We line old water mains with cement mortar, and our crews still trowel the larger ones by hand. We want to build a pipe lining spray robot: a wheeled electric machine, attended by one operator in the pipe, that sprays hose-fed mortar onto the wall and smooths it.

1. Pipe bore is 900 mm. Lay a 6 mm coat at 1.5 m/min and smooth it in the same pass. The wheels must never touch fresh mortar.
2. Smoothing must still follow the wall with the machine 8 mm off centre. For entry, the smoothing parts must be held at least 40 mm clear of the wall.
3. Coating must continue for 75 seconds when the mortar pump pauses.
4. It must climb 1 in 20 fully loaded while dragging 500 N of hose and cable. Between runs it travels at 2.5 m/min.
5. It is lowered into a pit: at most 2.6 m long and 450 kg empty.
6. At the pit we have 400 V three-phase, 16 A, from an isolating transformer, a mortar hose with a 50 mm lever coupling, and a pump with a 24 V remote input.
7. Work is outdoors and wet. Electrical equipment must be IP65.
8. Every drive must stop from the operator's end and from the pit. Hands must be kept from moving parts in the mortar supply. With the power dead, we must be able to rope the machine out.
9. Mortar sets within hours. Every surface it touches must be reachable for cleaning with hand tools.
10. We will build six a year. Aim for a works cost of 30,000 euros each, with no more than 4,000 euros of special tooling in total.
11. We are a small fabrication and machining shop. Our longest fold is 1.25 m, and hardening is sent out.

**Design reasoning**

**What the pipe asks for**

1. *Flow.* The coat takes π × 0.894 × 0.006 × 1.5 = 0.0253 m³/min, or 25 l/min. At 2.2 kg/l that is 0.93 kg/s.
2. *Pull.* I take 350 kg empty plus 130 kg of mortar. The slope takes 480 × 9.81 × 0.05 = 235 N and the hose 500 N. Rolling takes about 320 N at an assumed coefficient of 0.05, because the tyres wedge against the round wall. Total: about 1,060 N.

**Laying mortar behind the wheels**

3. *Direction.* The head overhangs one end and the machine backs away from it. The driven wheels stand 295 mm ahead of the spray's middle, on bare pipe.
4. *Spraying.* An air nozzle for 25 l/min wants some 2 m³/min of air, about 14 kW; the supply gives 11 kVA. A vaned rotor of 210 mm at 1,750 rpm throws at 19 m/s, for 0.93 × 19.2² = 340 W.
5. *Buffer.* A hose straight to the rotor stops coating whenever the pump stops. A 60 litre hopper with a feed screw bridges the pause.
6. *Smoothing.* A dragged ring of 888 mm cannot draw 40 mm clear of the wall. Two sprung, rotating trowels can. At 15 rpm they advance 50 mm a stroke, so a 160 mm blade passes each spot three times.

**Four things on one axis**

7. *Nesting.* Trowel motors at the head would need rotating contacts in wet mortar. Instead, a fixed feed tube of 100 mm bore carries the rotor on its outside and the screw inside. The 30 mm trowel shaft runs through the screw's 35 mm bore. All motors stay in the frame, and nothing electric turns with the head.
8. *Rotor.* Its housing runs on two 32924 taper bearings. A 3 kW motor gives 16 N m; the margin over 340 W is for seal drag and starting in stiff mortar. The belts run at 14.7 m/s, where a chain would need pumped oil. Two SPZ link belts open at any link, so they change with the head in place.
9. *Screw.* A 95 mm screw on a 45 mm tube with 70 mm pitch moves about 0.36 l a turn: 70 rpm when full, against 120 available. The 2.2 kW gear motor gives 130 × 26/20 = 169 N m. Two M6 shear screws part at about 400 N m, above the 240 N m drive peak.
10. *Trowels.* Two blades pressing with 40 N at 0.444 m, with a drag of half that, need 18 N m. The worm drive is rated at 80 N m and 28 rpm.
11. *Arms.* Each spring pulls about 120 N. A blade then presses with about 70 N at rest and 35 to 40 N turning, because drag on a trailing blade eases it off the wall; these are estimates to test. A rod in the trowel shaft draws both arms in by 1.5 mm ropes, which turn over a hardened bell mouth.

**Staying centred, and getting out**

12. *Wheels.* Four 340 × 120 tyres on a 540 mm track run on their shoulders. The head sits on the pipe's axis when they squash by about 5 mm. Rings of 5 mm change sides at each hub to raise or lower it.
13. *Travel.* 1,060 N at a rolling radius of 0.150 m needs 159 N m; the axle has 200, with 300 at peak. A chain lets the motor lie between the walls. A dog clutch at the reducer frees the wheels for towing. Its lever is sprung shut with 3 N m, which is 53 N at the release's rope, 57 mm from the pivot. I allow 20 N of that for friction in the rope, its guides and a cord to the pit; the rest moves the dogs.
14. *Steering.* The leading axle swings 4° each way on a kingpin. The operator clamps its tiller.

**Keeping mortar out of bearings**

15. Grease pumped between pairs of seals after each run purges the rotor's front and the screw's nose. Behind the hopper, a shield, a purged seal, a grease seal and a drained gap stand before the bearing seal.

**Power and stopping**

16. The motors draw 6.3 + 4.8 + 1.4 + 1.1 = 13.6 A. Four inverters sit in a sealed box on the left side and shed heat through an aluminium plate into the frame. Heat paste alone would let water follow the screws through the box's back, so the plate's threads are blind. The four screws that pass through it have sealing washers, and a bead of sealant runs round each of them and round the plate's edge. Cables cross the walls in lined openings. The trailing cable is clamped low on the left, away from the trowel shaft, and the hose parts over a closed hood.
17. A two-channel safety relay takes the torque off all four drives and stops the pump. The emergency stops on the panel, near the head and at the pit, the bumper and the hopper grid all trip it. The head's stop is a latching button in the front end of the control box, 0.46 m behind the spray's middle. The pit's is to be a bought latching button in an IP65 box, supplied with the machine; neither it nor its lead is in the model yet. Its eight-core lead is tied along the trailing cable and plugs into the panel: four cores carry the stop's two channels, two the pump's signal.

**Making six a year**

- *Frame, hopper, covers:* laser-cut and folded S235. A cast frame's patterns would exceed the tooling money. The longest fold is the 1,044 mm belly pan, within your 1.25 m. Three cross walls locate by tabs, and their seats are bored in line after welding.
- *Screw:* 32 half-turn C45 flights are pressed in one pair of dies and welded to an S355 tube. The screw is sent out to be hardened as one, like the pieces below, and its ends are then ground.
- *Feed tube, screw nose, stub, fairlead:* turned 42CrMo4, hardened where grit or ropes wear them. Seal tracks and seats are ground, and the fairlead's mouth is polished.
- *Housings, hubs, axles:* C45 bar and hollow bar, turned or milled.
- *Vanes:* 4 mm wear plate, cut as sold. *Blades:* 2 mm stainless, rolled.
- *Trowel shaft:* precision tube, ground. *Carrier and arms:* laser-cut S355 bars, bright rod, sawn and reamed blocks, turned knuckles and coiled springs.
- *Small pieces:* acetal washout plug and chain sliders, rubber slot covers, brass pull-rod nut.
- *Bought:* motors, reducers, bearings, seals, chains, belts, wheels and electrics.

**Assembly and service**

1. Weld the frame, bore its seats, paint it.
2. Fit rotor motor, driven axle, travel drive and leading axle.
3. Build the rotor housing on the feed tube, bolt it to the hopper, add belts.
4. Build the screw stub into its bearings at the bench and bolt it in. Plug the screw in from the head; add the feed drive.
5. Fit trowel reducer, head cover, vane wheel, trowel shaft, deflector, tiller and bumper.
6. Fit carrier, arms, springs and ropes, then electrics, covers and wheels.

For cleaning, six nuts free the vanes. With carrier, deflector and one retaining screw off, the screw draws out at the head. The grid lifts off with three screws, and a plug opens the washout pipe.

**Check against the brief**

- Coat and rate: screw capacity met, 43 l/min at 120 rpm when full. Finish and evenness to be tested.
- Wheels on bare pipe: met, 295 mm ahead of the spray's middle.
- Off centre by 8 mm: met; the blades reach about 11 mm beyond the coat.
- Entry clearance: met, 54 mm at the further-out blade. The inlet bracket clears the wall by 39 mm.
- 75 seconds: met when the hopper is filled to its switch. The level switch leaves 16 litres empty; about 41 litres above the trough last 1.6 minutes.
- Slope and drag: torque met. With half the weight on the driven wheels, grip needs a friction coefficient of about 0.33 there. On the way in, a hose pulling with all 500 N, 0.70 m up, takes some 350 N off them and raises this to about 0.39, or 0.48 with the hopper empty; to be tested on wet pipe, with ballast over the driven axle if they slip.
- Travel speed: met, 2.8 m/min against 2.5.
- Length: met, 2.29 m against 2.6. Mass: 350 kg estimated against 450, to be weighed.
- Hose connection: met by the 50 mm coupling half. Pump connection: wired to the socket, but it needs the pit's lead. Supply: not shown, as 13.6 A is motor current. The inverters' input currents must be added up from their data sheets against 16 A, and line chokes fitted if they exceed it. IP65: met by the ratings of the motors and of the inlet box as sold. The control box and the panel, which we drill and seal ourselves, are still to be tested.
- Stops: met from the panel, but from the pit only once the button and its lead are added; the machine's socket alone would stop nothing there. Hands: met; the grid's 20 mm slots lie 230 mm above the screw, and the 25 mm gaps beside the lifting lug are only 64 mm long, too short for a whole hand.
- Roping out: met, but the open clutch also disconnects the brake, so the rope must stay tight on a slope. A release that locked open would keep the brake off when the rope slackened. So it has no lock, and the clutch lever's spring brings the brake back when it is let go; that the dogs catch while the machine rolls must be tested. Before leaving the pipe, the operator ties a cord to the release. The crew then holds it open from the pit, so that nobody has to move just ahead of the machine.
- Cleaning: met for hopper, screw, feed tube and vanes, and for the inlet bend with a flexible brush from both ends; missed in the narrow gaps ahead of the seals, which hand tools cannot reach and which rely on the grease purge. Every turning seal leaves such a gap, so the buyer must say whether the purge may stand in for hand tools there.
- Cost and tooling: not costed; both must be priced against 30,000 and 4,000 euros before release. Laser-cut welded plate, standard gear motors and a single pair of dies serve them.

Without a stop button near the head, whoever cleans it would rely on the pit's; hence the one on the control box. It does not isolate the drives, so the power plug must also be out before anyone cleans there.

Weak spots still open: the ropes are the arms' only outward stop, so the carrier bars need fixed ones. The head's stop button is on the left, out of reach from the machine's right side, which needs a second button. The rotor seals run at up to 12 m/s, and their life depends on greasing after every run; an endurance run must show it.

The buyer's answer on the gaps holds up the release of the model that follows, which relies on the purge there.

design.py (build123d, millimetres) builds the pieces and their assembly, and ends with product, the parts list, where each made piece names the folder of its shop programs. Its other words: bodies: what moves as one, the first standing still; joins: how the copies of a body hold; joints: a tree, each at 0 in the pose drawn; holds_by: the pair that keeps a setting, or hand, or load; stops: copies that meet at the end of a range; couples: gears, screws, belts and cables; rolls: how it runs on the floor; springs: their two ends; cables: drawn only; order: each copy with the way it comes from, and how far; show: about six seconds of the product at work; along: threaded on before the wire is fixed; carries: the load of its use; yearly: how many are made in a year; spec: the ratings, loads, sizes and flows of such a product; drives: what moves each axis; tools: tool points with their payload; tolerances: datums, sizes and fits that matter, by piece. Part 1 of 6:

FILE: design.py
"""Centrifugal mortar lining machine for pipes of 900 mm bore: wheeled, with hopper, feed screw, vaned rotor and two trowels.

x across the pipe, y along it from the head to the leading end, z up. y = 0 is the face of the end plate.
"""
import math

from build123d import *


# ---- Main sizes
HEAD_Z = 348  # head axis above the tyres' undersides
TYRE_D, TYRE_W, RIM_D = 340, 120, 152
AXLE_Z = TYRE_D / 2
TRACK = 540
NEAR_Y, FAR_Y = 190, 1185  # driven axle and leading axle
SLIP = 0.05  # play of spigots and sliding hubs
TIGHT, BALL_TIGHT, BUSH_TIGHT = 0.03, 0.02, 0.04  # interference of roller bearings, ball bearings and bushes
TIGHT_BAND, BALL_BAND = TIGHT / 2, BALL_TIGHT / 2  # plus or minus, on the seats of roller and of ball bearings
TAP_DRILL = {4: 3.3, 5: 4.2, 6: 5, 8: 6.8, 10: 8.5, 12: 10.2}
PITCH = {4: 0.7, 5: 0.8, 6: 1, 8: 1.25, 10: 1.5, 12: 1.75}
CLEAR = {4: 4.5, 5: 5.5, 6: 6.6, 8: 9, 10: 11, 12: 13.5, 14: 15.5}

# ---- Frame
HALF = 145  # half the body's width, and the radius of its round top
PLATE = 6
INNER = HALF - PLATE
SILL_Z, WAIST_Z, SEAM_Z = 69, 436, 216  # side plates' lower and upper edge; seam between apron and end plate
APRON_KNEE_Z, APRON_ANGLE, APRON_SLANT, SKID_SLANT = 104, 55, 60, 21
FRONT_WALL_Y, FRONT_WALL_T = 300, 10
REAR_WALL_Y, WALL_T = 1090, 8
DRIVE_PLATE_Y, TAIL_PLATE_Y, TAIL_END_Y, TAIL_Z, TAIL_SLOPE = 1312, 1490, 1825, 120, 30
HOPPER_Y, BAY_Y, GEAR_Y, TAIL_FACE = FRONT_WALL_Y + FRONT_WALL_T, REAR_WALL_Y + WALL_T, DRIVE_PLATE_Y + WALL_T, TAIL_PLATE_Y + PLATE
TAB_Z, TAB_H, TAB_PLAY = (130, 295), 30, 0.2  # the walls' tabs, in the side plates' slots
FLOOR_T, COVER_T = 4, 2
FLOOR_Z = SILL_Z + FLOOR_T
HOPPER_FLARE = [(HALF, WAIST_Z - HEAD_Z), (169, 191), (176, 282)]  # half width and height over the head axis
RIM_Z = HEAD_Z + HOPPER_FLARE[-1][1]
TROUGH_T, TROUGH_R, TROUGH_LEG, TROUGH_INSET, TROUGH_LIP = 3, 53, 40, 5.5, 28
WASHOUT_Y, WASHOUT_ANGLE, WASHOUT_R, WASHOUT_L, WASHOUT_D, WASHOUT_THREAD = 880, 45, 50.5, 190, 45, (36, 2, 26)  # thread: size, pitch, length
LIFT_HOLE, LIFT_R, LIFT_EAR_AT, LUG_OUT, LUG_H, LUG_T = 22, 24, (140, 641), 35, 90, 10  # for three 1 t shackles
HATCH_WINDOW, HATCH_SIZE, HATCH_BOLTS = 100, (114, 136), (90, 120)
HANDLE_X, HANDLE_Y, HANDLE_Z, HANDLE_D, HANDLE_SPAN, HANDLE_OUT, HANDLE_R = 165.4, 420, 536, 16, 200, 38, 20
HANDLE_FOOT, HANDLE_FOOT_T = (178, 25), 8  # reach from the centre line, and height
EYE_Y, EYE_Z, BOSS_D, BOSS_L, TAIL_EYE_X, TAIL_EYE_Y = 385, 183, 32, 15, 105, 1790
HOOD_LAP, HOOD_SCREW_Z, HOOD_SCREW_Y = 30, 332, (50, 250)
CLEAT_SIZE, CLEAT_Z, CLEAT_PITCH = (34, 70, 10), 270, 40
PAN_Y, PAN_Z, BELLY_Z, BELLY_X, PAN_TOP_Z = 54, 66, 54, (77, 97), 92
PAN_SCREW_Z, PAN_SCREW_Y, PAN_DRAIN_Y, PAN_DRAIN_D = 82, range(110, 1071, 240), 645, 10
BAY_TOP_Z, BAY_SCREW_Z, BAY_SCREW_Y = 588, 420, (1140, 1295, 1450)
HOOD_CLEAT_SIZE, HOOD_CLEAT_Y, HOOD_CLEAT_SCREW = (60, 30, 6), 1180, 15
VENT_Y, VENT_Z, VENT_SIZE = [*range(540, 661, 24), *range(840, 1057, 24)], 160, (90, 10)
LOOM_X, LOOM_Z, LOOM_SIZE = -102, 302, (88, 34)  # cable way through the walls
GRID_T, GRID_HALF, GRID_SLOT, GRID_PITCH, GRID_SCREW_X, GRID_SCREW_Y = 4, 172, (130, 20), 30, 153, (335, 1065)
GRID_CORNER, GRID_NOTCH, GRID_SHORT_SLOT = (58, 828), (60, 64), 70  # it stops short of the inlet, and clears the lifting lug
SENSOR_X, SENSOR_Z, SENSOR_D, PROBE_L = 90, 565, 18, 20  # grid interlock on the right; level switch on the left, with 16 litres of room above it
INLET_X, INLET_Z, INLET_D, INLET_WALL = 10, 715, 60.3, 3.6
INLET_Y, INLET_RUN, INLET_R, INLET_DROP = 1140, 140, 120, 90  # the hose parts over the closed hood, well short of the trowel motor
LAMP_X, LAMP_Z, LAMP_D = -61, 676, 58
BRACKET_Z, BRACKET_X = 595, (-100, 55)
BRACKET_BOLTS = [(-80, 610), (35, 610)]

# ---- Head: y of each face, from the trowels back to the hopper
NOSE_Y, NOSE_D, NOSE_BORE, HUB_BORE_Y = -345, 48, 40, -282
BELL_BORE, BELL_R, FAIRLEAD_HEAD, FAIRLEAD_L, TETHER_D = 16, 12, 6, 26, 1.5  # the ropes bend on 17 times their diameter
DISC_Y, DISC_T, DISC_D = -258, 10, 178
HUB_FLANGE_D, HUB_FLANGE_T, HUB_BOSS_D, HUB_END_Y = 108, 10, 56, -222
TUBE_Y, TUBE_BORE, OUTLET_D, TRACK_D, SEAT_D, SHOULDER_D, COLLAR_D, COLLAR_T = -192, 100, 112, 115, 120, 130, 142, 10
COLLAR_SUNK, COLLAR_RING, DOWEL_R, DOWEL = 2, (112, 3), 65.5, (6, 12)  # its recess in the wall, its O-ring, and the dowel that keeps it from turning
CAP_SEAT_D, CAP_SEAT_Y, CAP_SCREW_Y, CONE_LIP_Y, CONE_Y, MOUTH_L = 102, -150, -180, -218, -120, 25
PORTS, PORT_W, PORT_L = 8, 22, 90
ROTOR_D, ROTOR_PLATE_T = 210, 5
VANES, VANE_T, VANE_Y, VANE_W, VANE_GAP, VANE_PLAY = 12, 4, -105, 100, 1, 0.2
COMB_TEETH, COMB_DEPTH, EAR_R = 6, 20, (72, 98)
TIES, TIE_D, TIE_PCD, TIE_STUDS, TIE_FLATS = 6, 14, 152, (17, 15), (12, 10)  # posts between the rotor plates
WHEEL_PILOT_D, CAP_BOSS_D, CAP_Y = 132, 166, -22
HOUSING_Y, HOUSING_END_Y, HOUSING_D, HOUSING_BORE, HOUSING_PCD = -8, 226, 190, 155, 178
ROTOR_BEARING = (SEAT_D, 165, 29, 23)  # 32924: bore, outside, width, cup width
ROTOR_BEARING_Y, CONE_INSET = (49, 192), 0.5  # the cups' shoulders, and how far a cone's face lies behind its cup's
ROTOR_NUT_L, SEAL_W, FRONT_SEAL_Y, FRONT_SEAL_D = 20, 12, (-49, -31), (130, 140)
BELT_PD, BELT_LENGTH, BELT_Y, PULLEY_FLANGE_T, PULLEY_END_Y = 160, 875, (256, 268), 14, 278  # SPZ grooves to ISO 4183
GROOVE_W, GROOVE_DEPTH, GROOVE_ANGLE, GROOVE_TOP = 9.7, 11, 38, 2
FLANGE_T, FLANGE_SIZE, FLANGE_BOLTS, FLANGE_GAP = 15, (220, 186), (120, 150), 1
GUARD_D, GUARD_BORE, GUARD_L, GREASER_Y, GREASER_D = 208, 193, 26, -18, 28
BELT_C = (BELT_LENGTH - math.pi * BELT_PD) / 2
MOTOR_X = -25
MOTOR_Z = HEAD_Z - math.sqrt(BELT_C**2 - MOTOR_X**2)
MOTOR_PCD, MOTOR_SPIGOT, MOTOR_FACE_D = 165, 130, 200  # IEC 100 B14 face, FT165
MOTOR_BOX, MOTOR_REACH, ROTOR_BOX_Z, FEED_BOX_Z = 94, 150, 150, 112  # the terminal boxes: size, out from the axis, back from the motor's face
BELT_TAKE_UP = 9  # of the rotor motor's slotted seat

# ---- Feed screw
SCREW_D, SCREW_BORE, SCREW_END_D, SCREW_Y = 45, 35, 44, (-144, 1088)
FLIGHT_W, FLIGHT_T, FLIGHT_PITCH, FLIGHTS, FLIGHT_ARC, FLIGHT_Y = 25, 5, 70, 32, 178, -72  # half a turn each, less the gap of its butt weld
PADDLES, PADDLE_Y, PADDLE_L = 4, -112, 38
JOURNAL_D, JOURNAL_PLAY, FLINGER_D, FLINGER_GAP = 50, 0.04, 94, 3  # f7, for a sintered bush that closes to H7 in its seat
DOG_SIZE, DOG_DEPTH, DOG_PLAY, RETAINER_Y, SOCKET_RING = (8, 12, 24), 12, 0.4, 1064, (44, 2.5)
STUB_Y, STUB_D, STUB_PILOT_L, STUB_NUT_L, STUB_END_D, STUB_END_Y = 1056, 60, 16, 14, 48, 1267
SCREW_BEARING, SCREW_BEARING_Y, ABUTMENT_D = (50, 90, 21.75, 17), (1164, 1188), 57  # 30210
GLAND_D, GLAND_T, GLAND_PCD, GLAND_PILOT_L, SHIM_T = 150, 35, 128, 5, 0.5
GLAND_SEALS, GLAND_SEAL_W, SHIELD_BORE = ((72, 1095), (75, 1113), (80, 1130)), 8, 61  # outside and y of each seal, from the mortar back
GLAND_PURGE_Y, DRAIN_Y, PURGE_PIPE_L = 1110, 1125.5, 75
CASE_Y, CASE_D, CASE_FLANGE_T, CASE_END_Y = BAY_Y + GLAND_T, 106, 12, 1222
SCREW_CHAIN_Y, SHEAR_Y, FEED_X = 1263, 1245, 20
FEED_FLANGE_D, FEED_FLANGE_T, FEED_PCD, FEED_SPIGOT = 160, 10, 130, 110  # IEC FF130, with four holes of 9
SLIDE_D, SLIDE_H, SLIDE_T, SLIDE_BOLTS, PINION_WAY = 200, 168, 10, (164, 50), 134

# ---- Chains
# ISO 606; pin: diameter and length; plates: inner face, outer face and height of the inner and the outer ones; hub: a sprocket's length
CHAIN_10B = dict(pitch=15.875, roller=10.16, tooth=9.1, hub=30, pin=(5.08, 19.6), plates=((4.85, 6.6, 14.7), (6.75, 8.3, 13.7)))
CHAIN_12B = dict(pitch=19.05, roller=12.07, tooth=11.1, hub=35, pin=(5.72, 22.7), plates=((5.85, 7.8, 16.1), (7.95, 9.75, 15.8)))
TRAVEL_CHAIN, SCREW_CHAIN = (30, 21, 94), (26, 20, 40)  # teeth of the driven and the driving sprocket, links
TRAVEL_TAKE_UP, FEED_TAKE_UP = (2, 18), (1, 13)  # each drive slides so far in and out: 2.4 and 3.4 % of its chain
SLIDER_D, SLIDER_L, SLIDER_Y = 30, 64, (365, 535)  # under the travel chain's upper run
TRAVEL_CHAIN_X, TRAVEL_Z, WORM_CENTRES, WORM_FOOT = 84, 156, 63, 72
CHAIN_WINDOWS = (239, 96)
BASE_L, BASE_T, CHEEK_H, CHEEK_T, BASE_BOLT_Z, BASE_BOLT_PITCH, FOOT_BOLTS = 140, 12, 50, 15, 110, 90, (85, 100)

# ---- Trowel shaft and pull rod
SHAFT_D, SHAFT_BORE, SHAFT_Y, SHAFT_KEY_Y, WORM_Y, WORM_PCD, WORM_SPIGOT = 30, 17, (-288, 1600), -248, 1402, 150, 100
SHAFT_PLAY = 0.03  # f7
ROD_D, ROD_Y, ROD_THREAD, ROD_BUSH_D, ROD_BUSH_L, ROD_BUSH_Y = 12, (-189, 1720), 130, 18, 20, -185
ROD_NUT_D, ROD_NUT_L, ROD_NUT_THREAD, ROD_NUT_FLANGE, KEEPER_D, KEEPER_Z = 20, 126, 30, (29, 6), 44, (-18, 101)
SHAFT_GUARD_D, SHAFT_GUARD_WALL, SHAFT_GUARD_L = 60.3, 2.9, 220
PULL_TRAVEL, PULL_BACK, GUIDE_PIN_D, GUIDE_PIN_Y = 79, 4, 6, 1565
TERMINAL_STUD, TERMINAL_L = 12, 25

# ---- Trowel carrier and arms
CARRIER_ANGLE = 21.5
ARM_ANGLES = (-1, 6.5)
ARM_WORK, ARM_OPEN = 20.7, 24  # with its blade on a coat of 6, and 11 further out, for a head that is off centre
ANCHOR_ANGLES = (15, 27)  # as they are set, each spring pulls about 120 N at work, and the turning blades press with 35 to 40 N
BAR_W, BAR_T, BAR_R, BAR_BOLT_R, ANCHOR_R, PIVOT_R = 35, 10, (28, 224), (44, 74), 139, 208
ANCHOR_W, ANCHOR_T, ANCHOR_HEEL, ANCHOR_L, ANCHOR_TAB, HOOK_Y = 26, 4, 18, 80, 30, -290
ANCHOR_NECK, HOOK_X, HOOK_SLOT = 12, 2, (14, 7)
ARM_Y, ARM_D, ARM_OFFSET, ARM_TAIL, ARM_REACH = -320, 18, 20, 132, 311
BLOCK_T, BLOCK_Y, PIVOT_BLOCK_L, TAIL_BLOCK_L, TAIL_X = 35, (-15, 35), 32, 42, -97  # bright flat bar 50 x 35
PIN_D, PIN_POST_D, PIN_BUSH_D, PIN_BUSH_L = 14, 22, 16, 15
SET_COLLAR_D, SET_COLLAR_L, TETHER_X = 32, 14, 264
EYE_RING, EYE_WIRE, EYE_RISE = 9.5, 5, 11.5
KNUCKLE_D, KNUCKLE_L, LINK_L, LINK_T, LINK_ANGLE = 30, 20, 38, 8, 42
BLADE_T, BLADE_R, BLADE_LIFT, BLADE_ARC, BLADE_ANGLE, BLADE_CORNER = 2, 220, 13, (-11.5, 21), -40, 8
BLADE_W, BLADE_FRONT, RIB_T, RIB_ARC = 160, 55, 5, (-5, 5)
BLADE_SWEEP = 45  # radius of the corner that meets the fresh mortar
SPRING_D, SPRING_WIRE, SPRING_COILS, SPRING_FREE = 32, 3.5, 60, 272  # wound open

# ---- Running gear
AXLE_D, SPACER_D, AXLE_BEARING_BOLTS = 35, 43, 130
WHEEL_HUB_D, WHEEL_HUB_Z, WHEEL_FLANGE_D, WHEEL_FLANGE_T, WHEEL_PCD_BOLTS, RIM_DISC_T = 66, (-45, 25), 126, 10, 100, 6
KEY_X = TRACK / 2 - 10
# Rings inside and outside each hub: one that changes sides moves its wheel by 5, and the head's height in the pipe by as much; two can do so either way
SHORT_SPACER, DRIVE_RINGS, IDLER_RINGS = 5, (2, 2), (3, 2)
AXLE_L = TRACK + 2 * (WHEEL_HUB_Z[1] + DRIVE_RINGS[1] * SHORT_SPACER)
RING_INSET, HUB_PLAY = 1.5, 0.5  # of the bearing's inner ring behind its flange; of a driven hub along its axle
LONG_SPACER = TRACK / 2 + WHEEL_HUB_Z[0] - DRIVE_RINGS[0] * SHORT_SPACER - INNER + RING_INSET - HUB_PLAY
BEAM_D, BEAM_FLAT, BEAM_FLAT_L, STUB_AXLE_D, WHEEL_BEARING, IDLER_SPACER = 50, 42, 52, 25, (25, 52, 15), 40
WHEEL_BALLS = (8, 9)  # diameter and number in a 6205-2RS
KINGPIN_D, KINGPIN_BUSH_D, BOLSTER_T, BOLSTER_W, THRUST_T, STEER = 25, 28, 15, 64, 5, 4
BEAM_BOLT_HOLE, BEAM_BOLT_FLATS = 10.2, (46, 30)  # the flats: across, length
SLOT_COVER_D, SLOT_COVER_T, SLOT_COVER_GAP, SLOT_COVER_GRIP = 100, 5, 5, 1
BOLSTER_Z = (AXLE_Z - BEAM_FLAT / 2 - THRUST_T - BOLSTER_T - 0.8, AXLE_Z + BEAM_FLAT / 2 + THRUST_T)
TILLER_W, TILLER_T, TILLER_L, TILLER_H, CLAMP_R, CLAMP_WASHER_T = 40, 10, 665, 260, 615, 2.5

# ---- Control box, on the left side
BOX_Y, BOX_Z, BOX_SIZE, BOX_WALL, COLD_PLATE_T = 690, 327, (600, 215, 88), 1.5, 15
BOX_X = -HALF - COLD_PLATE_T
MOUNTS = [(y, z) for y in (425, 955) for z in (285, 405)]
COLD_PLATE_L, COLD_PLATE_Z, GLAND_Z, BOX_EARTH_AT = 584, (266, 424), 244, (925, 290)
GLAND_Y = dict(rotor=485, travel=553, encoder=588, screw=651, trowel=734, lamp=778, grid=813, panel=848, supply=906)
# y, z, width, height and depth of each unit in the box
UNITS = dict(rotor=(485, 347, 90, 124, 72), travel=(568, 347, 60, 124, 72), screw=(651, 347, 90, 124, 72), trowel=(734, 347, 60, 124, 72),
             supply=(792, 372, 40, 76, 66), contactor=(842, 372, 45, 76, 70), breaker=(906, 372, 72, 76, 68), safety=(973, 347, 22.5, 99, 80), terminals=(813, 296, 90, 24, 40))

# ---- The operator's end
PANEL_SIZE, PANEL_Z, PANEL_MOUNTS = (300, 150, 80), 511, (244, 110)
# As the operator sees them: a selector for rotor, screw, travel, trowels and the pit's pump, with a speed knob under the middle three
SELECTOR_AT = [(x, 32) for x in range(-115, 54, 42)]
SPEED_AT, START_AT, STOP_AT, EMERGENCY_AT = [(x, -32) for x, _ in SELECTOR_AT[1:4]], (SELECTOR_AT[0][0], -32), (105, -32), (105, 32)
PUMP_AT = SELECTOR_AT[4]
PANEL_ENTRY_X, PANEL_ENTRY_OUT = (PUMP_AT[0], 88), 45  # in its underside: the pit's socket, and the bumper's gland
BUMPER_SIZE, BUMPER_Z, BUMPER_BOLT_PITCH, BUMPER_LEAD_X = (280, 60, 80), 200, 30, -110  # on the tiller, ahead of all else
SOCKET_Y, SOCKET_Z, SOCKET_BOX, SOCKET_FEET, SOCKET_GLAND_Y, SOCKET_GLAND_PITCH = 1486, 270, (84, 96), 104, 1415, 34  # on the left side plate
CORD_CLAMP_AT, CORD_CLAMP_SIZE, CORD_CLAMP_PITCH, CORD_D = (1790, 97), (30, 42, 33), 26, 14  # DIN 3015, for the trailing cable
LEVEL_AT, EARTH_AT, TAIL_CABLE_AT = (88, 402), (-118, 235), (LOOM_X, 300)  # on the tail plate
RELEASE_X, RELEASE_Z, RELEASE_PIVOT_Z, RELEASE_PULL = 115, 300, 243, 28  # the rope that frees the driven wheels

X, Y, Z = Vector(1, 0, 0), Vector(0, 1, 0), Vector(0, 0, 1)
UP = (Align.CENTER, Align.CENTER, Align.MIN)
DOWN = (Align.CENTER, Align.CENTER, Align.MAX)


# ======================================================================== Features that many pieces share
def polar(r, angle):
    return Vector(r * math.cos(math.radians(angle)), r * math.sin(math.radians(angle)))


def circle_of(pcd, count, start=0):
    return [(p.X, p.Y) for p in (polar(pcd / 2, start + 360 * k / count) for k in range(count))]


def corners_of(w, h):
    return [(i * w / 2, j * h / 2) for i in (-1, 1) for j in (-1, 1)]


def both_sides(half):
    """A symmetric outline from its right half."""
    return [*half, *[(-x, y) for x, y in reversed(half)]]


def chamfered(profile):
    """Corners (radius, z) of a turned section, from rows of (diameter, z) or (diameter, z, chamfer)."""
    points = [Vector(row[0] / 2, row[1]) for row in profile]
    out = []
    for k, (row, p) in enumerate(zip(profile, points)):
        near = (points[k - 1], points[(k + 1) % len(points)])
        out += [p + (q - p).normalized() * row[2] for q in near] if len(row) > 2 else [p]
    return [(p.X, p.Y) for p in out]


def section(profile):
    """Half section of a turned piece, to revolve about Z."""
    with BuildSketch(Plane.XZ) as half:
        Polygon(*chamfered(profile), align=None)
    return half.sketch


def sleeve(d, bore, length, edge=0.5):
    return [(bore, 0, edge), (d, 0, edge), (d, length, edge), (bore, length, edge)]


def folded(corners, t, radii):
    """Section of a folded sheet, t thick, about its middle line; radii are the inside ones."""
    points = [Vector(p) for p in corners]
    ways = [(b - a).normalized() for a, b in zip(points, points[1:])]
    lefts = [Z.cross(w) for w in ways]
    with BuildSketch() as strip:
        with BuildLine():
            for side in (t / 2, -t / 2):
                start = points[0] + lefts[0] * side
                for k, inside in enumerate(radii):
                    turn = math.atan2(ways[k].cross(ways[k + 1]).Z, ways[k].dot(ways[k + 1]))
                    back = (inside + t / 2) * math.tan(abs(turn) / 2)
                    first, last = points[k + 1] - ways[k] * back + lefts[k] * side, points[k + 1] + ways[k + 1] * back + lefts[k + 1] * side
                    Line(start, first)
                    TangentArc(first, last, tangent=ways[k])
                    start = last
                Line(start, points[-1] + lefts[-1] * side)
            for p, left in ((points[0], lefts[0]), (points[-1], lefts[-1])):
                Line(p + left * t / 2, p - left * t / 2)
        make_face()
    return strip.sketch


def holes(points, along, d, depth, kind="drill", blind=False, pitch=None, sink=0):
    """Holes that start at the points. kind: drill, ream, bore or tap; a blind thread is drilled three pitches deeper; sink: across a countersink."""
    return [dict(at=Vector(p), along=Vector(along), d=d, depth=depth, kind=kind, blind=blind, pitch=pitch or PITCH.get(d), sink=sink) for p in points]


def down(points, z, d, depth, kind="drill", **more):
    return holes([(x, y, z) for x, y in points], -Z, d, depth, kind, **more)


def drill(rows):
    """Cuts a table of holes into the piece that is being built."""
    for row in rows:
        lead = 0 if row["blind"] else 1
        with Locations(Plane(row["at"] - row["along"], z_dir=row["along"])):
            Cylinder(row["d"] / 2, row["depth"] + 1 + lead, align=UP, mode=Mode.SUBTRACT)
            if row["kind"] == "tap" and row["blind"]:
                Cylinder(TAP_DRILL[row["d"]] / 2, row["depth"] + 1 + 3 * row["pitch"], align=UP, mode=Mode.SUBTRACT)
            if row["sink"]:
                Cone(row["sink"] / 2 + 1, 1, row["sink"] / 2, align=UP, mode=Mode.SUBTRACT)


def turned(profile, drilled=()):
    with BuildPart() as piece:
        revolve(section(profile), Axis.Z)
        drill(drilled)
    return piece.part


def radial(angles, r, z, d, depth, kind="drill", **more):
    return [h for a in angles for h in holes([polar(r, a) + Z * z], polar(-1, a), d, depth, kind, **more)]


def grease_ways(angles, r, z, depth):
    """Radial holes, with a thread for an M6 nipple."""
    return radial(angles, r, z, 6, 8, "tap", blind=True) + radial(angles, r, z, 3, depth, blind=True)


def ring_groove(cord):
    """Width and depth of the groove for an O-ring: it is squeezed by a fifth."""
    return 1.4 * cord, 0.8 * cord


def keyway(z, length, width, floor):
    """Cuts a round-ended keyway along Z into the +X side of the shaft that is being built."""
    with BuildSketch(Plane((floor, 0, z), x_dir=Z, z_dir=X)) as slot:
        SlotOverall(length, width)
    extrude(slot.sketch, amount=2 * width, mode=Mode.SUBTRACT)


def hub_keyway(width, top, z=0):
    """Cuts a keyway right through the +X side of the hub that is being built."""
    with Locations((0, 0, z)):
        Box(top, width, 200, align=(Align.MIN, Align.CENTER, Align.CENTER), mode=Mode.SUBTRACT)


def chain_layout(pitch, n1, n2, links):
    """Centre distance, the chain's pins, and how far each sprocket is turned to take them."""
    r1, r2 = [pitch / 2 / math.sin(math.pi / n) for n in (n1, n2)]
    c = links * pitch / 2
    for _ in range(20):
        a = math.asin((r1 - r2) / c)
        c = (links - n1 * (0.5 + a / math.pi) - n2 * (0.5 - a / math.pi)) * pitch / 2 / math.cos(a)
    run, wrap, slope = c * math.cos(a) / pitch, n2 * (0.5 - a / math.pi), math.degrees(a)
    pins = []
    for s in range(links):
        if s < run:
            pins.append(polar(r1, 90 - slope) + polar(s * pitch, -slope))
        elif s < run + wrap:
            pins.append(X * c + polar(r2, 90 - slope - (s - run) * 360 / n2))
        elif s < 2 * run + wrap:
            pins.append(X * c + polar(r2, slope - 90) - polar((s - run - wrap) * pitch, slope))
        else:
            pins.append(polar(r1, slope - 90 - (s - 2 * run - wrap) * 360 / n1))
    return c, pins, (90 - slope, 90 - slope - (math.ceil(run) - run) * 360 / n2)


TRAVEL_C, TRAVEL_PINS, TRAVEL_PHASE = chain_layout(CHAIN_10B["pitch"], *TRAVEL_CHAIN)
SCREW_C, SCREW_PINS, SCREW_PHASE = chain_layout(CHAIN_12B["pitch"], *SCREW_CHAIN)
TRAVEL_Y = NEAR_Y + math.sqrt(TRAVEL_C**2 - (AXLE_Z - TRAVEL_Z) ** 2)
FEED_Z = HEAD_Z - math.sqrt(SCREW_C**2 - FEED_X**2)
BASE_BOLT_Y = (TRAVEL_Y - BASE_BOLT_PITCH / 2, TRAVEL_Y + BASE_BOLT_PITCH / 2)
UPPER_RUN_DIP = 90 - TRAVEL_PHASE[0] + math.degrees(math.asin((AXLE_Z - TRAVEL_Z) / TRAVEL_C))
SLIDER_LINE = Vector(NEAR_Y, AXLE_Z) + polar(TRAVEL_PINS[0].length - (CHAIN_10B["plates"][0][2] + SLIDER_D) / 2 - 0.2, 90 - UPPER_RUN_DIP)
SLIDER_AT = [(y, round(SLIDER_LINE.Y - (y - SLIDER_LINE.X) * math.tan(math.radians(UPPER_RUN_DIP)), 1)) for y in SLIDER_Y]


# ======================================================================== Frame and hopper
CLEAT_Y = PLATE + CLEAT_SIZE[0] / 2
CLEAT_SCREWS = [(CLEAT_Y, CLEAT_Z + s * CLEAT_PITCH / 2) for s in (-1, 1)]

HATCH_AT = (HOPPER_Y + ROTOR_BOX_Z, round(MOTOR_Z))
HATCH_SCREWS = [(HATCH_AT[0] + y, HATCH_AT[1] + z) for y, z in corners_of(*HATCH_BOLTS)]
SOCKET_BOX_SCREWS = [(SOCKET_Y - SOCKET_BOX[1] / 2, SOCKET_Z + s * SOCKET_FEET / 2) for s in (-1, 1)]
CORD_CLAMP_SCREWS = [(CORD_CLAMP_AT[0], CORD_CLAMP_AT[1] + s * CORD_CLAMP_PITCH / 2) for s in (-1, 1)]


def side_holes(left):
    screws = [(y, HOOD_SCREW_Z) for y in HOOD_SCREW_Y] + [(y, PAN_SCREW_Z) for y in PAN_SCREW_Y] + [(y, BAY_SCREW_Z) for y in BAY_SCREW_Y]
    return down(screws + (MOUNTS + SOCKET_BOX_SCREWS + CORD_CLAMP_SCREWS if left else HATCH_SCREWS), PLATE, 6, PLATE, "tap")


def side_plate(left):
    """Drawn in y and z of the machine."""
    knee_y = (APRON_KNEE_Z - SILL_Z) * math.tan(math.radians(APRON_ANGLE))
    with BuildPart() as plate:
        with BuildSketch():
            Polygon((0, APRON_KNEE_Z), (knee_y, SILL_Z), (TAIL_END_Y, SILL_Z), (TAIL_END_Y, TAIL_Z), (TAIL_FACE + TAIL_SLOPE, TAIL_Z), (TAIL_FACE, WAIST_Z), (FRONT_WALL_Y, WAIST_Z),
                    (FRONT_WALL_Y, HEAD_Z), (PLATE, HEAD_Z), (PLATE, SEAM_Z), (0, SEAM_Z), align=None)
            with Locations((NEAR_Y, AXLE_Z)):
                Circle(AXLE_D / 2 + 7.5, mode=Mode.SUBTRACT)
                with GridLocations(1, AXLE_BEARING_BOLTS, 1, 2):
                    Circle(CLEAR[14] / 2, mode=Mode.SUBTRACT)
            with Locations(CLEAT_SCREWS):
                Circle(CLEAR[6] / 2, mode=Mode.SUBTRACT)
            with Locations((FAR_Y, AXLE_Z)):
                SlotOverall(BEAM_D + 23, BEAM_D + 4, mode=Mode.SUBTRACT)  # the leading axle swings here
            with Locations((EYE_Y, EYE_Z)):
                Circle(CLEAR[10] / 2, mode=Mode.SUBTRACT)
            with Locations([(y + sum(TRAVEL_TAKE_UP) / 2 - TRAVEL_TAKE_UP[0], BASE_BOLT_Z) for y in BASE_BOLT_Y]):
                SlotCenterToCenter(sum(TRAVEL_TAKE_UP), CLEAR[12], mode=Mode.SUBTRACT)  # chain tension
            for y, t in ((FRONT_WALL_Y, FRONT_WALL_T), (REAR_WALL_Y, WALL_T), (DRIVE_PLATE_Y, WALL_T)):
                with Locations([(y + t / 2, z) for z in TAB_Z]):
                    Rectangle(t + TAB_PLAY, TAB_H + TAB_PLAY, mode=Mode.SUBTRACT)
            with Locations([(y, VENT_Z) for y in VENT_Y if left or (abs(y - WASHOUT_Y) > WASHOUT_D - 10 and y > SLIDER_Y[1] + SLIDER_D / 2)]):
                SlotOverall(*VENT_SIZE, rotation=90, mode=Mode.SUBTRACT)
            if left:
                with Locations(((GLAND_Y["rotor"] + GLAND_Y["supply"]) / 2, GLAND_Z)):
                    SlotCenterToCenter(GLAND_Y["supply"] - GLAND_Y["rotor"], 36, mode=Mode.SUBTRACT)
                with Locations((SOCKET_GLAND_Y, SOCKET_Z)):
                    SlotCenterToCenter(SOCKET_GLAND_PITCH, 32, rotation=90, mode=Mode.SUBTRACT)
            else:
                with Locations(HATCH_AT):
                    RectangleRounded(HATCH_WINDOW, HATCH_WINDOW, 8, mode=Mode.SUBTRACT)
                with Locations(SLIDER_AT):
                    Circle(CLEAR[8] / 2, mode=Mode.SUBTRACT)
                with Locations((GLAND_PURGE_Y, HEAD_Z)):
                    Circle(6, mode=Mode.SUBTRACT)  # the gland's grease nipple stands out here
                slant = math.radians(WASHOUT_ANGLE)
                with Locations((WASHOUT_Y, HEAD_Z - (HALF - PLATE / 2) / math.tan(slant))):
                    SlotOverall(math.ceil((WASHOUT_D + 1) / math.sin(slant) + PLATE / math.tan(slant)), WASHOUT_D + 1, rotation=90, mode=Mode.SUBTRACT)
        extrude(amount=PLATE)
        drill(side_holes(left))
    return plate.part


def make_left_side_plate():
    return side_plate(True)


def make_right_side_plate():
    return side_plate(False)


def make_apron():
    """Closes the frame under the end plate, and runs back into the mouth of the belly pan."""
    knee = Vector(PLATE / 2, APRON_KNEE_Z + PLATE / 2 * math.tan(math.radians(APRON_ANGLE / 2)))
    way = polar(1, APRON_ANGLE - 90)
    with BuildPart() as apron:
        extrude(Plane.YZ * folded([(PLATE / 2, SEAM_Z), knee, knee + way * (APRON_SLANT + SKID_SLANT)], PLATE, [8]), amount=INNER, both=True)
        slant = Vector(0, way.X, way.Y)
        with BuildSketch(Plane((0, knee.X, knee.Y), x_dir=X, z_dir=X.cross(slant))):
            Polygon((BELLY_X[1], APRON_SLANT), (HALF, APRON_SLANT), (HALF, APRON_SLANT + SKID_SLANT), (BELLY_X[0], APRON_SLANT + SKID_SLANT), align=None)
            mirror(about=Plane.YZ)
        extrude(amount=PLATE, both=True, mode=Mode.SUBTRACT)
    return apron.part


WALL_EDGE = [(INNER, SILL_Z - HEAD_Z), (INNER, WAIST_Z - HEAD_Z), *HOPPER_FLARE]
COLLAR_SEAT_Z = FRONT_WALL_T - COLLAR_SUNK
COLLAR_GROOVE = ring_groove(COLLAR_RING[1])
FRONT_WALL_HOLES = (down([(0, 0)], FRONT_WALL_T, COLLAR_D + 2 * SLIP, COLLAR_SUNK, "bore", blind=True) + down([(0, -DOWEL_R)], FRONT_WALL_T, DOWEL[0], FRONT_WALL_T, "ream")
                    + down(corners_of(*FLANGE_BOLTS), FRONT_WALL_T, 10, FRONT_WALL_T, "tap"))
REAR_WALL_HOLES = (down([(0, 0)], WALL_T, SCREW_BEARING[1], WALL_T, "bore") + holes([(0, 0, 0)], Z, GLAND_D + 2, SHIM_T, "bore", blind=True) + down(circle_of(GLAND_PCD, 4, 45), WALL_T, 8, WALL_T, "tap")
                   + down([(x, z - HEAD_Z) for x, z in BRACKET_BOLTS], WALL_T, 8, WALL_T, "tap") + down([(s * SENSOR_X, SENSOR_Z - HEAD_Z) for s in (-1, 1)], WALL_T, SENSOR_D, WALL_T, "tap", pitch=1))
DRIVE_PLATE_HOLES = down([(0, 0)], WALL_T, WORM_SPIGOT, WALL_T, "bore")
WALL_TABS = [(0, z - HEAD_Z) for z in TAB_Z]


def make_hopper_front_wall():
    """Carries the feed tube in front and the rotor motor behind. The walls are drawn about the head axis; their seats are bored and faced in line, in the welded frame."""
    with BuildPart() as wall:
        with BuildSketch():
            Polygon(*both_sides(WALL_EDGE[:-1]), align=None)
            with Locations(WALL_TABS):
                Rectangle(2 * HALF, TAB_H)
            Circle(TROUGH_R, mode=Mode.SUBTRACT)
            with Locations((MOTOR_X, MOTOR_Z - HEAD_Z)):
                SlotCenterToCenter(BELT_TAKE_UP, MOTOR_SPIGOT + 1, rotation=90, mode=Mode.SUBTRACT)
            with Locations([(MOTOR_X + x, MOTOR_Z - HEAD_Z + z) for x, z in circle_of(MOTOR_PCD, 4, 45)]):
                SlotCenterToCenter(BELT_TAKE_UP, CLEAR[10], rotation=90, mode=Mode.SUBTRACT)
            with Locations([(TRAVEL_CHAIN_X, z - HEAD_Z) for z in CHAIN_WINDOWS]):
                RectangleRounded(32, 32, 6, mode=Mode.SUBTRACT)
        extrude(amount=FRONT_WALL_T)
        drill(FRONT_WALL_HOLES)
        with BuildSketch(Plane.XY.offset(COLLAR_SEAT_Z)):
            Circle(COLLAR_RING[0] / 2 + COLLAR_GROOVE[0])
            Circle(COLLAR_RING[0] / 2, mode=Mode.SUBTRACT)
        extrude(amount=-COLLAR_GROOVE[1], mode=Mode.SUBTRACT)
    return wall.part


def make_hopper_front_band():
    """The hopper's front above its knee, welded on flush with the inside: the seam shows across the front."""
    with BuildPart() as band:
        with BuildSketch():
            Polygon(*both_sides(HOPPER_FLARE[1:]), align=None)
        extrude(amount=WALL_T)
    return band.part


def make_hopper_rear_wall():
    """Its two ears and the lug at the hopper's front take the sling, well above the centre of mass."""
    with BuildPart() as wall:
        with BuildSketch():
            Polygon(*both_sides(WALL_EDGE), align=None)
            with Locations(WALL_TABS):
                Rectangle(2 * HALF, TAB_H)
            with Locations([(s * LIFT_EAR_AT[0], LIFT_EAR_AT[1] - HEAD_Z) for s in (-1, 1)]):
                Circle(LIFT_R)
                Rectangle(2 * LIFT_R, LIFT_R, align=(Align.CENTER, Align.MAX))
                Circle(LIFT_HOLE / 2, mode=Mode.SUBTRACT)
            with Locations((RELEASE_X, RELEASE_Z - HEAD_Z)):
                Circle(5, mode=Mode.SUBTRACT)
            with Locations((LOOM_X, LOOM_Z - HEAD_Z)):
                SlotOverall(*LOOM_SIZE, rotation=90, mode=Mode.SUBTRACT)
            with Locations((20, AXLE_Z - HEAD_Z)):
                RectangleRounded(170, 130, 25, mode=Mode.SUBTRACT)  # cooling air, and the travel motor's plugs
        extrude(amount=WALL_T)
        drill(REAR_WALL_HOLES)
    return wall.part


def make_lifting_lug():
    """Inside the hopper; drawn in y and z from the rim."""
    with BuildPart() as lug:
        with BuildSketch():
            Polygon((0, 0), (0, -LUG_H), Vector(LUG_OUT, -LIFT_R) + polar(LIFT_R, -45), (LUG_OUT, 0), align=None)
            with Locations((LUG_OUT, -LIFT_R)):
                Circle(LIFT_R)
                Circle(LIFT_HOLE / 2, mode=Mode.SUBTRACT)
        extrude(amount=LUG_T)
    return lug.part


def make_drive_plate():
    """Carries the feed gear motor's slide, and the trowel reducer, whose hollow shaft is the trowel shaft's rear bearing."""
    with BuildPart() as plate:
        with BuildSketch():
            Polygon(*both_sides([(INNER, FLOOR_Z - HEAD_Z), (INNER, WAIST_Z - HEAD_Z)]), align=None)
            with Locations(WALL_TABS):
                Rectangle(2 * HALF, TAB_H)
            with Locations((RELEASE_X, RELEASE_Z - HEAD_Z)):
                Circle(5, mode=Mode.SUBTRACT)
            with PolarLocations(WORM_PCD / 2, 4, 45):
                Circle(CLEAR[10] / 2, mode=Mode.SUBTRACT)
            with Locations((FEED_X, FEED_Z - HEAD_Z + FEED_TAKE_UP[0] - sum(FEED_TAKE_UP) / 2)):
                SlotCenterToCenter(sum(FEED_TAKE_UP), PINION_WAY, rotation=90, mode=Mode.SUBTRACT)
                with GridLocations(*SLIDE_BOLTS, 2, 2):
                    SlotCenterToCenter(sum(FEED_TAKE_UP), CLEAR[10], rotation=90, mode=Mode.SUBTRACT)
            with Locations((LOOM_X, LOOM_Z - HEAD_Z)):
                SlotOverall(*LOOM_SIZE, rotation=90, mode=Mode.SUBTRACT)
        extrude(amount=WALL_T)
        drill(DRIVE_PLATE_HOLES)
    return plate.part


MOTOR_SLIDE_HOLES = (down([(0, 0)], SLIDE_T, FEED_SPIGOT, SLIDE_T, "bore") + down(circle_of(FEED_PCD, 4, 45), SLIDE_T, 8, SLIDE_T, "tap")
                     + down(corners_of(*SLIDE_BOLTS), SLIDE_T, 10, SLIDE_T, "tap"))


def make_motor_slide():
    """Takes the feed gear motor's flange, and slides down the drive plate with it to tension the chain."""
    with BuildPart() as slide:
        with BuildSketch():
            Circle(SLIDE_D / 2)
            Rectangle(SLIDE_D + 2, SLIDE_H, mode=Mode.INTERSECT)
        extrude(amount=SLIDE_T)
        drill(MOTOR_SLIDE_HOLES)
    return slide.part


LEVEL_SCREWS = [(LEVEL_AT[0] + x, LEVEL_AT[1]) for x in (-42, 42)]
PANEL_SCREWS = corners_of(*PANEL_MOUNTS)
TAIL_PLATE_HOLES = [h for points, d, pitch in ((LEVEL_SCREWS, 4, None), ([EARTH_AT, *[(x, PANEL_Z + z) for x, z in PANEL_SCREWS]], 6, None), ([(RELEASE_X, RELEASE_Z)], 12, None), ([TAIL_CABLE_AT], 20, 1.5))
                    for h in down([(x, z - HEAD_Z) for x, z in points], PLATE, d, PLATE, "tap", pitch=pitch)]
PANEL_GLANDS_AT = (STOP_AT, PUMP_AT)  # in the panel's back, for the control box's cable and the level switch's


def make_tail_plate():
    """Carries the operator's panel; the feed motor passes through its arch."""
    arch = 204
    with BuildPart() as plate:
        with BuildSketch() as outline:
            Polygon(*both_sides([(INNER, FLOOR_Z - HEAD_Z), (INNER, WAIST_Z - HEAD_Z), (HALF, WAIST_Z - HEAD_Z), (HALF, BAY_TOP_Z - HEAD_Z)]), align=None)
            fillet(outline.vertices().group_by(Axis.Y)[-1], 4)
            with Locations((FEED_X, FEED_Z - HEAD_Z - arch / 2)):
                SlotCenterToCenter(arch + 4, arch, rotation=90, mode=Mode.SUBTRACT)
            Circle(SHAFT_D / 2 + 5, mode=Mode.SUBTRACT)
            with Locations([(-x, PANEL_Z + z - HEAD_Z) for x, z in PANEL_GLANDS_AT]):
                Circle(16, mode=Mode.SUBTRACT)
        extrude(amount=PLATE)
        drill(TAIL_PLATE_HOLES)
    return plate.part


def make_shaft_guard():
    """Covers the trowel shaft from the tail plate to the back of the handwheel."""
    with BuildPart() as guard:
        with BuildSketch():
            Circle(SHAFT_GUARD_D / 2)
            Circle(SHAFT_GUARD_D / 2 - SHAFT_GUARD_WALL, mode=Mode.SUBTRACT)
        extrude(amount=SHAFT_GUARD_L)
    return guard.part


def make_tail_floor():
    """Drawn about the kingpin. The ends of its curved slot stop the steering."""
    with BuildPart() as floor:
        with BuildSketch():
            Polygon(*both_sides([(INNER, BAY_Y - FAR_Y), (INNER, TAIL_END_Y - FAR_Y)]), align=None)
            Circle(KINGPIN_D / 2 + 8, mode=Mode.SUBTRACT)
            with BuildLine(mode=Mode.PRIVATE):
                arc = CenterArc((0, 0), CLAMP_R, 90 - STEER + 0.04, 2 * STEER - 0.08)
            SlotArc(arc, CLEAR[10], mode=Mode.SUBTRACT)
            with Locations([(s * TAIL_EYE_X, TAIL_EYE_Y - FAR_Y) for s in (-1, 1)]):
                Circle(CLEAR[10] / 2, mode=Mode.SUBTRACT)
            with Locations((0, 440)):
                with GridLocations(110, 1, 2, 1):
                    RectangleRounded(90, 210, 20, mode=Mode.SUBTRACT)  # wash water drains here
        extrude(amount=FLOOR_T)
    return floor.part


BOLSTER_HOLES = down([(0, 0)], BOLSTER_T, KINGPIN_BUSH_D, BOLSTER_T, "ream")


def make_bolster():
    with BuildPart() as bolster:
        Box(2 * INNER, BOLSTER_W, BOLSTER_T, align=UP)
        drill(BOLSTER_HOLES)
    return bolster.part


TROUGH_L = REAR_WALL_Y - HOPPER_Y
TROUGH_RIM = RIM_Z - HEAD_Z - GRID_T
TROUGH_HOLES = radial([WASHOUT_ANGLE - 90], TROUGH_R + TROUGH_T, REAR_WALL_Y - WASHOUT_Y, WASHOUT_D, 10)
HOPPER_SIDE_HOLES = holes([(GRID_SCREW_X, TROUGH_RIM, REAR_WALL_Y - y) for y in GRID_SCREW_Y], -Y, 8, TROUGH_T)  # for M6 weld nuts; under the inlet cover, for a plug weld
HOPPER_WAIST, HOPPER_KNEE = Vector(HOPPER_FLARE[0]) + Vector(-TROUGH_INSET, 4), Vector(HOPPER_FLARE[1]) - X * TROUGH_INSET
HOPPER_RIM = Vector(HOPPER_FLARE[2][0] - TROUGH_INSET, TROUGH_RIM - TROUGH_T / 2)
TROUGH_MIDDLE_R = TROUGH_R + TROUGH_T / 2
HOPPER_SLOPE = math.degrees(math.atan2(HOPPER_WAIST.Y, HOPPER_WAIST.X) + math.asin(TROUGH_MIDDLE_R / HOPPER_WAIST.length))
TROUGH_SEAM = polar(TROUGH_MIDDLE_R, HOPPER_SLOPE - 90) + polar(TROUGH_LEG, HOPPER_SLOPE)
TROUGH_LINE = [(-TROUGH_SEAM.X, TROUGH_SEAM.Y), (0, -TROUGH_MIDDLE_R / math.cos(math.radians(HOPPER_SLOPE))), TROUGH_SEAM]


def make_hopper_trough():
    """The round bottom of the hopper, about the screw."""
    with BuildPart() as trough:
        extrude(folded(TROUGH_LINE, TROUGH_T, [TROUGH_R]), amount=TROUGH_L, dir=Z)
        drill(TROUGH_HOLES)
    return trough.part


def make_hopper_side():
    """Rises from the trough, and ends in a lip that carries the grid."""
    with BuildPart() as side:
        extrude(folded([TROUGH_SEAM, HOPPER_WAIST, HOPPER_KNEE, HOPPER_RIM, HOPPER_RIM - X * TROUGH_LIP], TROUGH_T, [4, 4, 4]), amount=TROUGH_L, dir=Z)
        drill(HOPPER_SIDE_HOLES)
    return side.part


WASHOUT_BORE, WASHOUT_RING_T, STOPPER_HEAD = WASHOUT_THREAD[0] - WASHOUT_THREAD[1], 2.5, (48, 24)
WASHOUT_THREAD_Z = WASHOUT_L - WASHOUT_THREAD[2]
WASHOUT_SOCKET = [(WASHOUT_BORE, 0), (WASHOUT_D, 0), (WASHOUT_D, WASHOUT_L), (WASHOUT_THREAD[0], WASHOUT_L), (WASHOUT_THREAD[0], WASHOUT_THREAD_Z), (WASHOUT_BORE, WASHOUT_THREAD_Z)]
STOPPER_SEAT = WASHOUT_L + 0.8 * WASHOUT_RING_T
STOPPER_THREAD_Z = WASHOUT_THREAD_Z + 8  # four turns short of the socket's thread, so that the head seats on its gasket
STOPPER_RELIEF = [(WASHOUT_THREAD[0], STOPPER_SEAT - 4), (WASHOUT_BORE - 1, STOPPER_SEAT - 4), (WASHOUT_BORE - 1, STOPPER_SEAT), (WASHOUT_THREAD[0], STOPPER_SEAT)]
WASHOUT_PLUG = [(0, 0), (WASHOUT_BORE - 0.6, 0, 1), (WASHOUT_BORE - 0.6, STOPPER_THREAD_Z - 1), (WASHOUT_THREAD[0], STOPPER_THREAD_Z), *STOPPER_RELIEF[:3], (STOPPER_HEAD[0], STOPPER_SEAT, 0.5),
                (STOPPER_HEAD[0], STOPPER_SEAT + STOPPER_HEAD[1], 2), (0, STOPPER_SEAT + STOPPER_HEAD[1])]
WASHOUT_PLUG_HOLES = radial([0], STOPPER_HEAD[0] / 2, STOPPER_SEAT + STOPPER_HEAD[1] / 2, 10, STOPPER_HEAD[0])  # for a tommy bar


def make_washout_socket():
    """Runs down from the trough and out through the right side plate, clear of the drives."""
    return turned(WASHOUT_SOCKET)


def make_washout_plug():
    """Fills the socket up to the trough, so that no mortar sets in it."""
    return turned(WASHOUT_PLUG, WASHOUT_PLUG_HOLES)


def make_hopper_handle():
    half = HANDLE_SPAN / 2
    with BuildPart() as handle:
        with BuildLine():
            FilletPolyline((0, -half), (HANDLE_OUT, -half), (HANDLE_OUT, half), (0, half), radius=HANDLE_R)
        with BuildSketch(Plane((0, -half, 0), z_dir=X)):
            Circle(HANDLE_D / 2)
        sweep()
    return handle.part


def make_handle_foot():
    """A gusset between the hopper's flank and a leg of the handle; drawn about the head axis."""
    slope = (HOPPER_KNEE - HOPPER_WAIST).normalized()
    flank = HOPPER_KNEE + slope.cross(Z) * TROUGH_T / 2
    top = HANDLE_Z - HANDLE_D / 2 - HEAD_Z
    high, low = [flank + slope * ((z - flank.Y) / slope.Y) for z in (top, top - HANDLE_FOOT[1])]
    with BuildPart() as foot:
        with BuildSketch():
            Polygon(low, (HANDLE_FOOT[0] - 4, low.Y + 4), (HANDLE_FOOT[0], top), high, align=None)
        extrude(amount=HANDLE_FOOT_T)
    return foot.part


EYE_BOSS = [(10, 0), (BOSS_D, 0), (BOSS_D, BOSS_L, 1), (10, BOSS_L)]


def make_eye_boss():
    return turned(EYE_BOSS)


GRID_SCREWS = [(-GRID_SCREW_X, GRID_SCREW_Y[0]), *[(GRID_SCREW_X, y) for y in GRID_SCREW_Y]]


def make_hopper_grid():
    """Keeps hands from the screw, 230 below its slots (ISO 13857), and lifts straight off. Its tab stands before the interlock switch."""
    y0, y1, tab_w, tab_h = HOPPER_Y + 2, REAR_WALL_Y - 3 - GRID_T / 2, 50, RIM_Z - SENSOR_Z + 15
    (corner_x, corner_y), reach = GRID_CORNER, GRID_SLOT[0] + 4
    rows = range(HOPPER_Y + GRID_NOTCH[1] + 20, int(y1) - 40, GRID_PITCH)
    with BuildPart() as grid:
        with BuildSketch():
            Polygon((-GRID_HALF, y0), (GRID_HALF, y0), (GRID_HALF, y1 - 8), (corner_x, y1 - 8), GRID_CORNER, (-GRID_HALF, corner_y), align=None)
            with Locations((0, HOPPER_Y)):
                RectangleRounded(GRID_NOTCH[0], 2 * GRID_NOTCH[1], 5, mode=Mode.SUBTRACT)
            with Locations([(s * (reach - GRID_SLOT[0] / 2), y) for s in (-1, 1) for y in rows if y < corner_y - 20]):
                RectangleRounded(*GRID_SLOT, 5, mode=Mode.SUBTRACT)
            with Locations([(corner_x + 10 + GRID_SHORT_SLOT / 2, y) for y in rows if y >= corner_y - 20]):
                RectangleRounded(GRID_SHORT_SLOT, GRID_SLOT[1], 5, mode=Mode.SUBTRACT)
            with Locations(GRID_SCREWS):
                Circle(CLEAR[6] / 2, mode=Mode.SUBTRACT)
        extrude(amount=GRID_T)
        extrude(Plane.YZ.offset(SENSOR_X) * folded([(y1 - 8, GRID_T / 2), (y1, GRID_T / 2), (y1, GRID_T - tab_h)], GRID_T, [4]), amount=tab_w / 2, both=True)
    return grid.part

def make_inlet_cover():
    """Closes the corner of the hopper that lies under the inlet and the lamp."""
    x, y = GRID_CORNER[0] - 2, GRID_CORNER[1] + 2
    with BuildPart() as cover:
        with BuildSketch():
            Polygon((-GRID_HALF, y), (x, y), (x, REAR_WALL_Y), (-GRID_HALF, REAR_WALL_Y), align=None)
            with Locations((INLET_X, INLET_Y - INLET_RUN - INLET_R + 5)):
                SlotOverall(INLET_D + 22, INLET_D + 8, rotation=90, mode=Mode.SUBTRACT)
        extrude(amount=GRID_T)
    return cover.part


def make_inlet_bend():
    """2 inch tube; the origin is its end at the hose."""
    reach = INLET_RUN + INLET_R
    with BuildPart() as bend:
        with BuildLine(Plane.YZ):
            FilletPolyline((0, 0), (-reach, 0), (-reach, -INLET_R - INLET_DROP), radius=INLET_R)
        with BuildSketch(Plane.XZ):
            Circle(INLET_D / 2)
            Circle(INLET_D / 2 - INLET_WALL, mode=Mode.SUBTRACT)
        sweep()
    return bend.part


def make_inlet_bracket():
    """Holds the inlet bend and the lamp; drawn in x and z of the machine."""
    with BuildPart() as bracket:
        with BuildSketch() as outline:
            Polygon((BRACKET_X[0], BRACKET_Z), (BRACKET_X[1], BRACKET_Z), (BRACKET_X[1], INLET_Z + 44), (INLET_X - 25, INLET_Z + 44), (BRACKET_X[0], LAMP_Z + 30), align=None)
            fillet(outline.vertices().filter_by_position(Axis.Y, LAMP_Z, 1000), 40)
            for points, d in (([(INLET_X, INLET_Z)], INLET_D + 0.1), ([(LAMP_X, LAMP_Z)], 20.3), (BRACKET_BOLTS, CLEAR[8])):
                with Locations(points):
                    Circle(d / 2, mode=Mode.SUBTRACT)
        extrude(amount=WALL_T)
    return bracket.part


# ======================================================================== Covers
def make_end_plate():
    with BuildPart() as plate:
        with BuildSketch():
            Circle(HALF)
            Rectangle(2 * HALF, HALF, align=(Align.CENTER, Align.MAX), mode=Mode.SUBTRACT)
            Rectangle(2 * HALF, HEAD_Z - SEAM_Z - 1, align=(Align.CENTER, Align.MAX))
            Circle(GUARD_BORE / 2, mode=Mode.SUBTRACT)
        extrude(amount=PLATE)
    return plate.part


CLEAT_HOLES = down([(0, s * CLEAT_PITCH / 2) for s in (-1, 1)], CLEAT_SIZE[2], 6, CLEAT_SIZE[2], "tap")


def make_end_plate_cleat():
    """Screws the end plate to the frame, so that the hood comes off by itself."""
    with BuildPart() as cleat:
        Box(*CLEAT_SIZE, align=UP)
        drill(CLEAT_HOLES)
    return cleat.part


def make_head_hood():
    with BuildPart() as hood:
        with BuildSketch():
            for r, mode in ((HALF + COVER_T, Mode.ADD), (HALF, Mode.SUBTRACT)):
                with Locations((0, -HALF)):
                    SlotCenterToCenter(2 * HALF, 2 * r, rotation=90, mode=mode)
            with Locations((0, -HOOD_LAP)):
                Rectangle(4 * HALF, 4 * HALF, align=(Align.CENTER, Align.MAX), mode=Mode.SUBTRACT)
        extrude(amount=FRONT_WALL_Y - 1)
        for s in (-1, 1):
            drill(holes([(s * (HALF + COVER_T), HOOD_SCREW_Z - HEAD_Z, FRONT_WALL_Y - 1 - y) for y in HOOD_SCREW_Y], X * -s, CLEAR[6], COVER_T))
    return hood.part


GUARD_RING = sleeve(GUARD_D, GUARD_BORE, GUARD_L)
GUARD_HOLES = holes([(0, GUARD_D / 2, -GREASER_Y)], -Y, 10, (GUARD_D - GUARD_BORE) / 2, "tap", pitch=1)


def make_labyrinth_ring():
    """The round housing on the end plate: its greased gap keeps mortar out of the belt room."""
    return turned(GUARD_RING, GUARD_HOLES)


def make_belly_pan():
    x = HALF + COVER_T / 2
    right = [(BELLY_X[0], BELLY_Z), (BELLY_X[1], PAN_Z), (x, PAN_Z), (x, PAN_TOP_Z)]
    with BuildPart() as pan:
        extrude(folded([*[(-u, v) for u, v in reversed(right)], *right], COVER_T, [2] * 6), amount=BAY_Y - PAN_Y, dir=Z)
        for s in (-1, 1):
            drill(holes([(s * (HALF + COVER_T), PAN_SCREW_Z, BAY_Y - y) for y in PAN_SCREW_Y], X * -s, CLEAR[6], COVER_T))
        drill(holes([(0, BELLY_Z - COVER_T / 2, BAY_Y - PAN_DRAIN_Y)], Y, PAN_DRAIN_D, COVER_T))
    return pan.part


LAMP_CABLE_Y, LAMP_CABLE_HOLE = 1150, 20  # the lamp's M12 plug passes through


def hood_half(s):
    """The left (-1) or right (1) half of the drive bay's hood. They part at the trowel motor, and each draws off sideways."""
    x, top = s * (HALF + COVER_T / 2), BAY_TOP_Z + COVER_T / 2
    with BuildPart() as hood:
        extrude(folded([(x, BAY_SCREW_Z - 15), (x, top), (WORM_CENTRES + s / 2, top)], COVER_T, [2]), amount=TAIL_FACE - BAY_Y - 1, dir=Z)
        drill(holes([(s * (HALF + COVER_T), BAY_SCREW_Z, TAIL_FACE - y) for y in BAY_SCREW_Y], X * -s, CLEAR[6], COVER_T))
        for u, y, d in ((WORM_CENTRES, WORM_Y, 144), (LAMP_X, LAMP_CABLE_Y, LAMP_CABLE_HOLE) if s < 0 else (WORM_CENTRES + HOOD_CLEAT_SCREW, HOOD_CLEAT_Y, CLEAR[6])):
            drill(holes([(u, BAY_TOP_Z, TAIL_FACE - y)], Y, d, COVER_T))
    return hood.part


def make_drive_hood():
    return hood_half(-1)


def make_chain_hood():
    """Opens the way to the feed chain and the shear screws."""
    return hood_half(1)


HOOD_CLEAT_HOLES = down([(HOOD_CLEAT_SCREW, 0)], HOOD_CLEAT_SIZE[2], 6, HOOD_CLEAT_SIZE[2], "tap")


def make_hood_cleat():
    with BuildPart() as cleat:
        Box(*HOOD_CLEAT_SIZE, align=UP)
        drill(HOOD_CLEAT_HOLES)
    return cleat.part


def make_motor_hatch():
    """Over the lid of the rotor motor's terminal box."""
    with BuildPart() as hatch:
        with BuildSketch():
            RectangleRounded(*HATCH_SIZE, 8)
            with GridLocations(*HATCH_BOLTS, 2, 2):
                Circle(CLEAR[6] / 2, mode=Mode.SUBTRACT)
        extrude(amount=COVER_T)
    return hatch.part


def unit_screws(name):
    y, z, w, h, _ = UNITS[name]
    return [(y, z - h / 2 - 6), (y, z + h / 2 + 6)]


def on_box(y, z):
    """A place on the control box, in its own x and y."""
    return BOX_Y - y, z - BOX_Z


UNIT_SCREWS = [on_box(*p) for name in UNITS for p in unit_screws(name)]
# The threads are blind, so that no water follows the screws into the box
COLD_PLATE_HOLES = (down(UNIT_SCREWS, COLD_PLATE_T, 4, 11, "tap", blind=True) + down([on_box(*BOX_EARTH_AT)], COLD_PLATE_T, 6, 9.5, "tap", blind=True)
                    + down([on_box(*p) for p in MOUNTS], COLD_PLATE_T, CLEAR[6], COLD_PLATE_T))


def make_cold_plate():
    """Lies in heat paste between the closed control box and the frame. Toward the box, a bead of sealant runs round its edge and round each of its four through holes. Box and frame shed the inverters' 190 W at about 30 K over the pipe's air."""
    with BuildPart() as plate:
        with BuildSketch():
            with Locations(on_box(BOX_Y, sum(COLD_PLATE_Z) / 2)):
                RectangleRounded(COLD_PLATE_L, COLD_PLATE_Z[1] - COLD_PLATE_Z[0], 4)
        extrude(amount=COLD_PLATE_T)
        drill(COLD_PLATE_HOLES)
    return plate.part


# ======================================================================== Feed tube and rotor. Turned pieces of the head keep the machine's y as their z
ROTOR_NUT_Y = ROTOR_BEARING_Y[0] - ROTOR_BEARING[2]
SHOULDER_Y = ROTOR_BEARING_Y[1] + ROTOR_BEARING[2]
TUBE_THREAD = (ROTOR_NUT_Y - ROTOR_NUT_L - 2, ROTOR_NUT_Y + 2)  # M120 x 2, for a KM24 nut
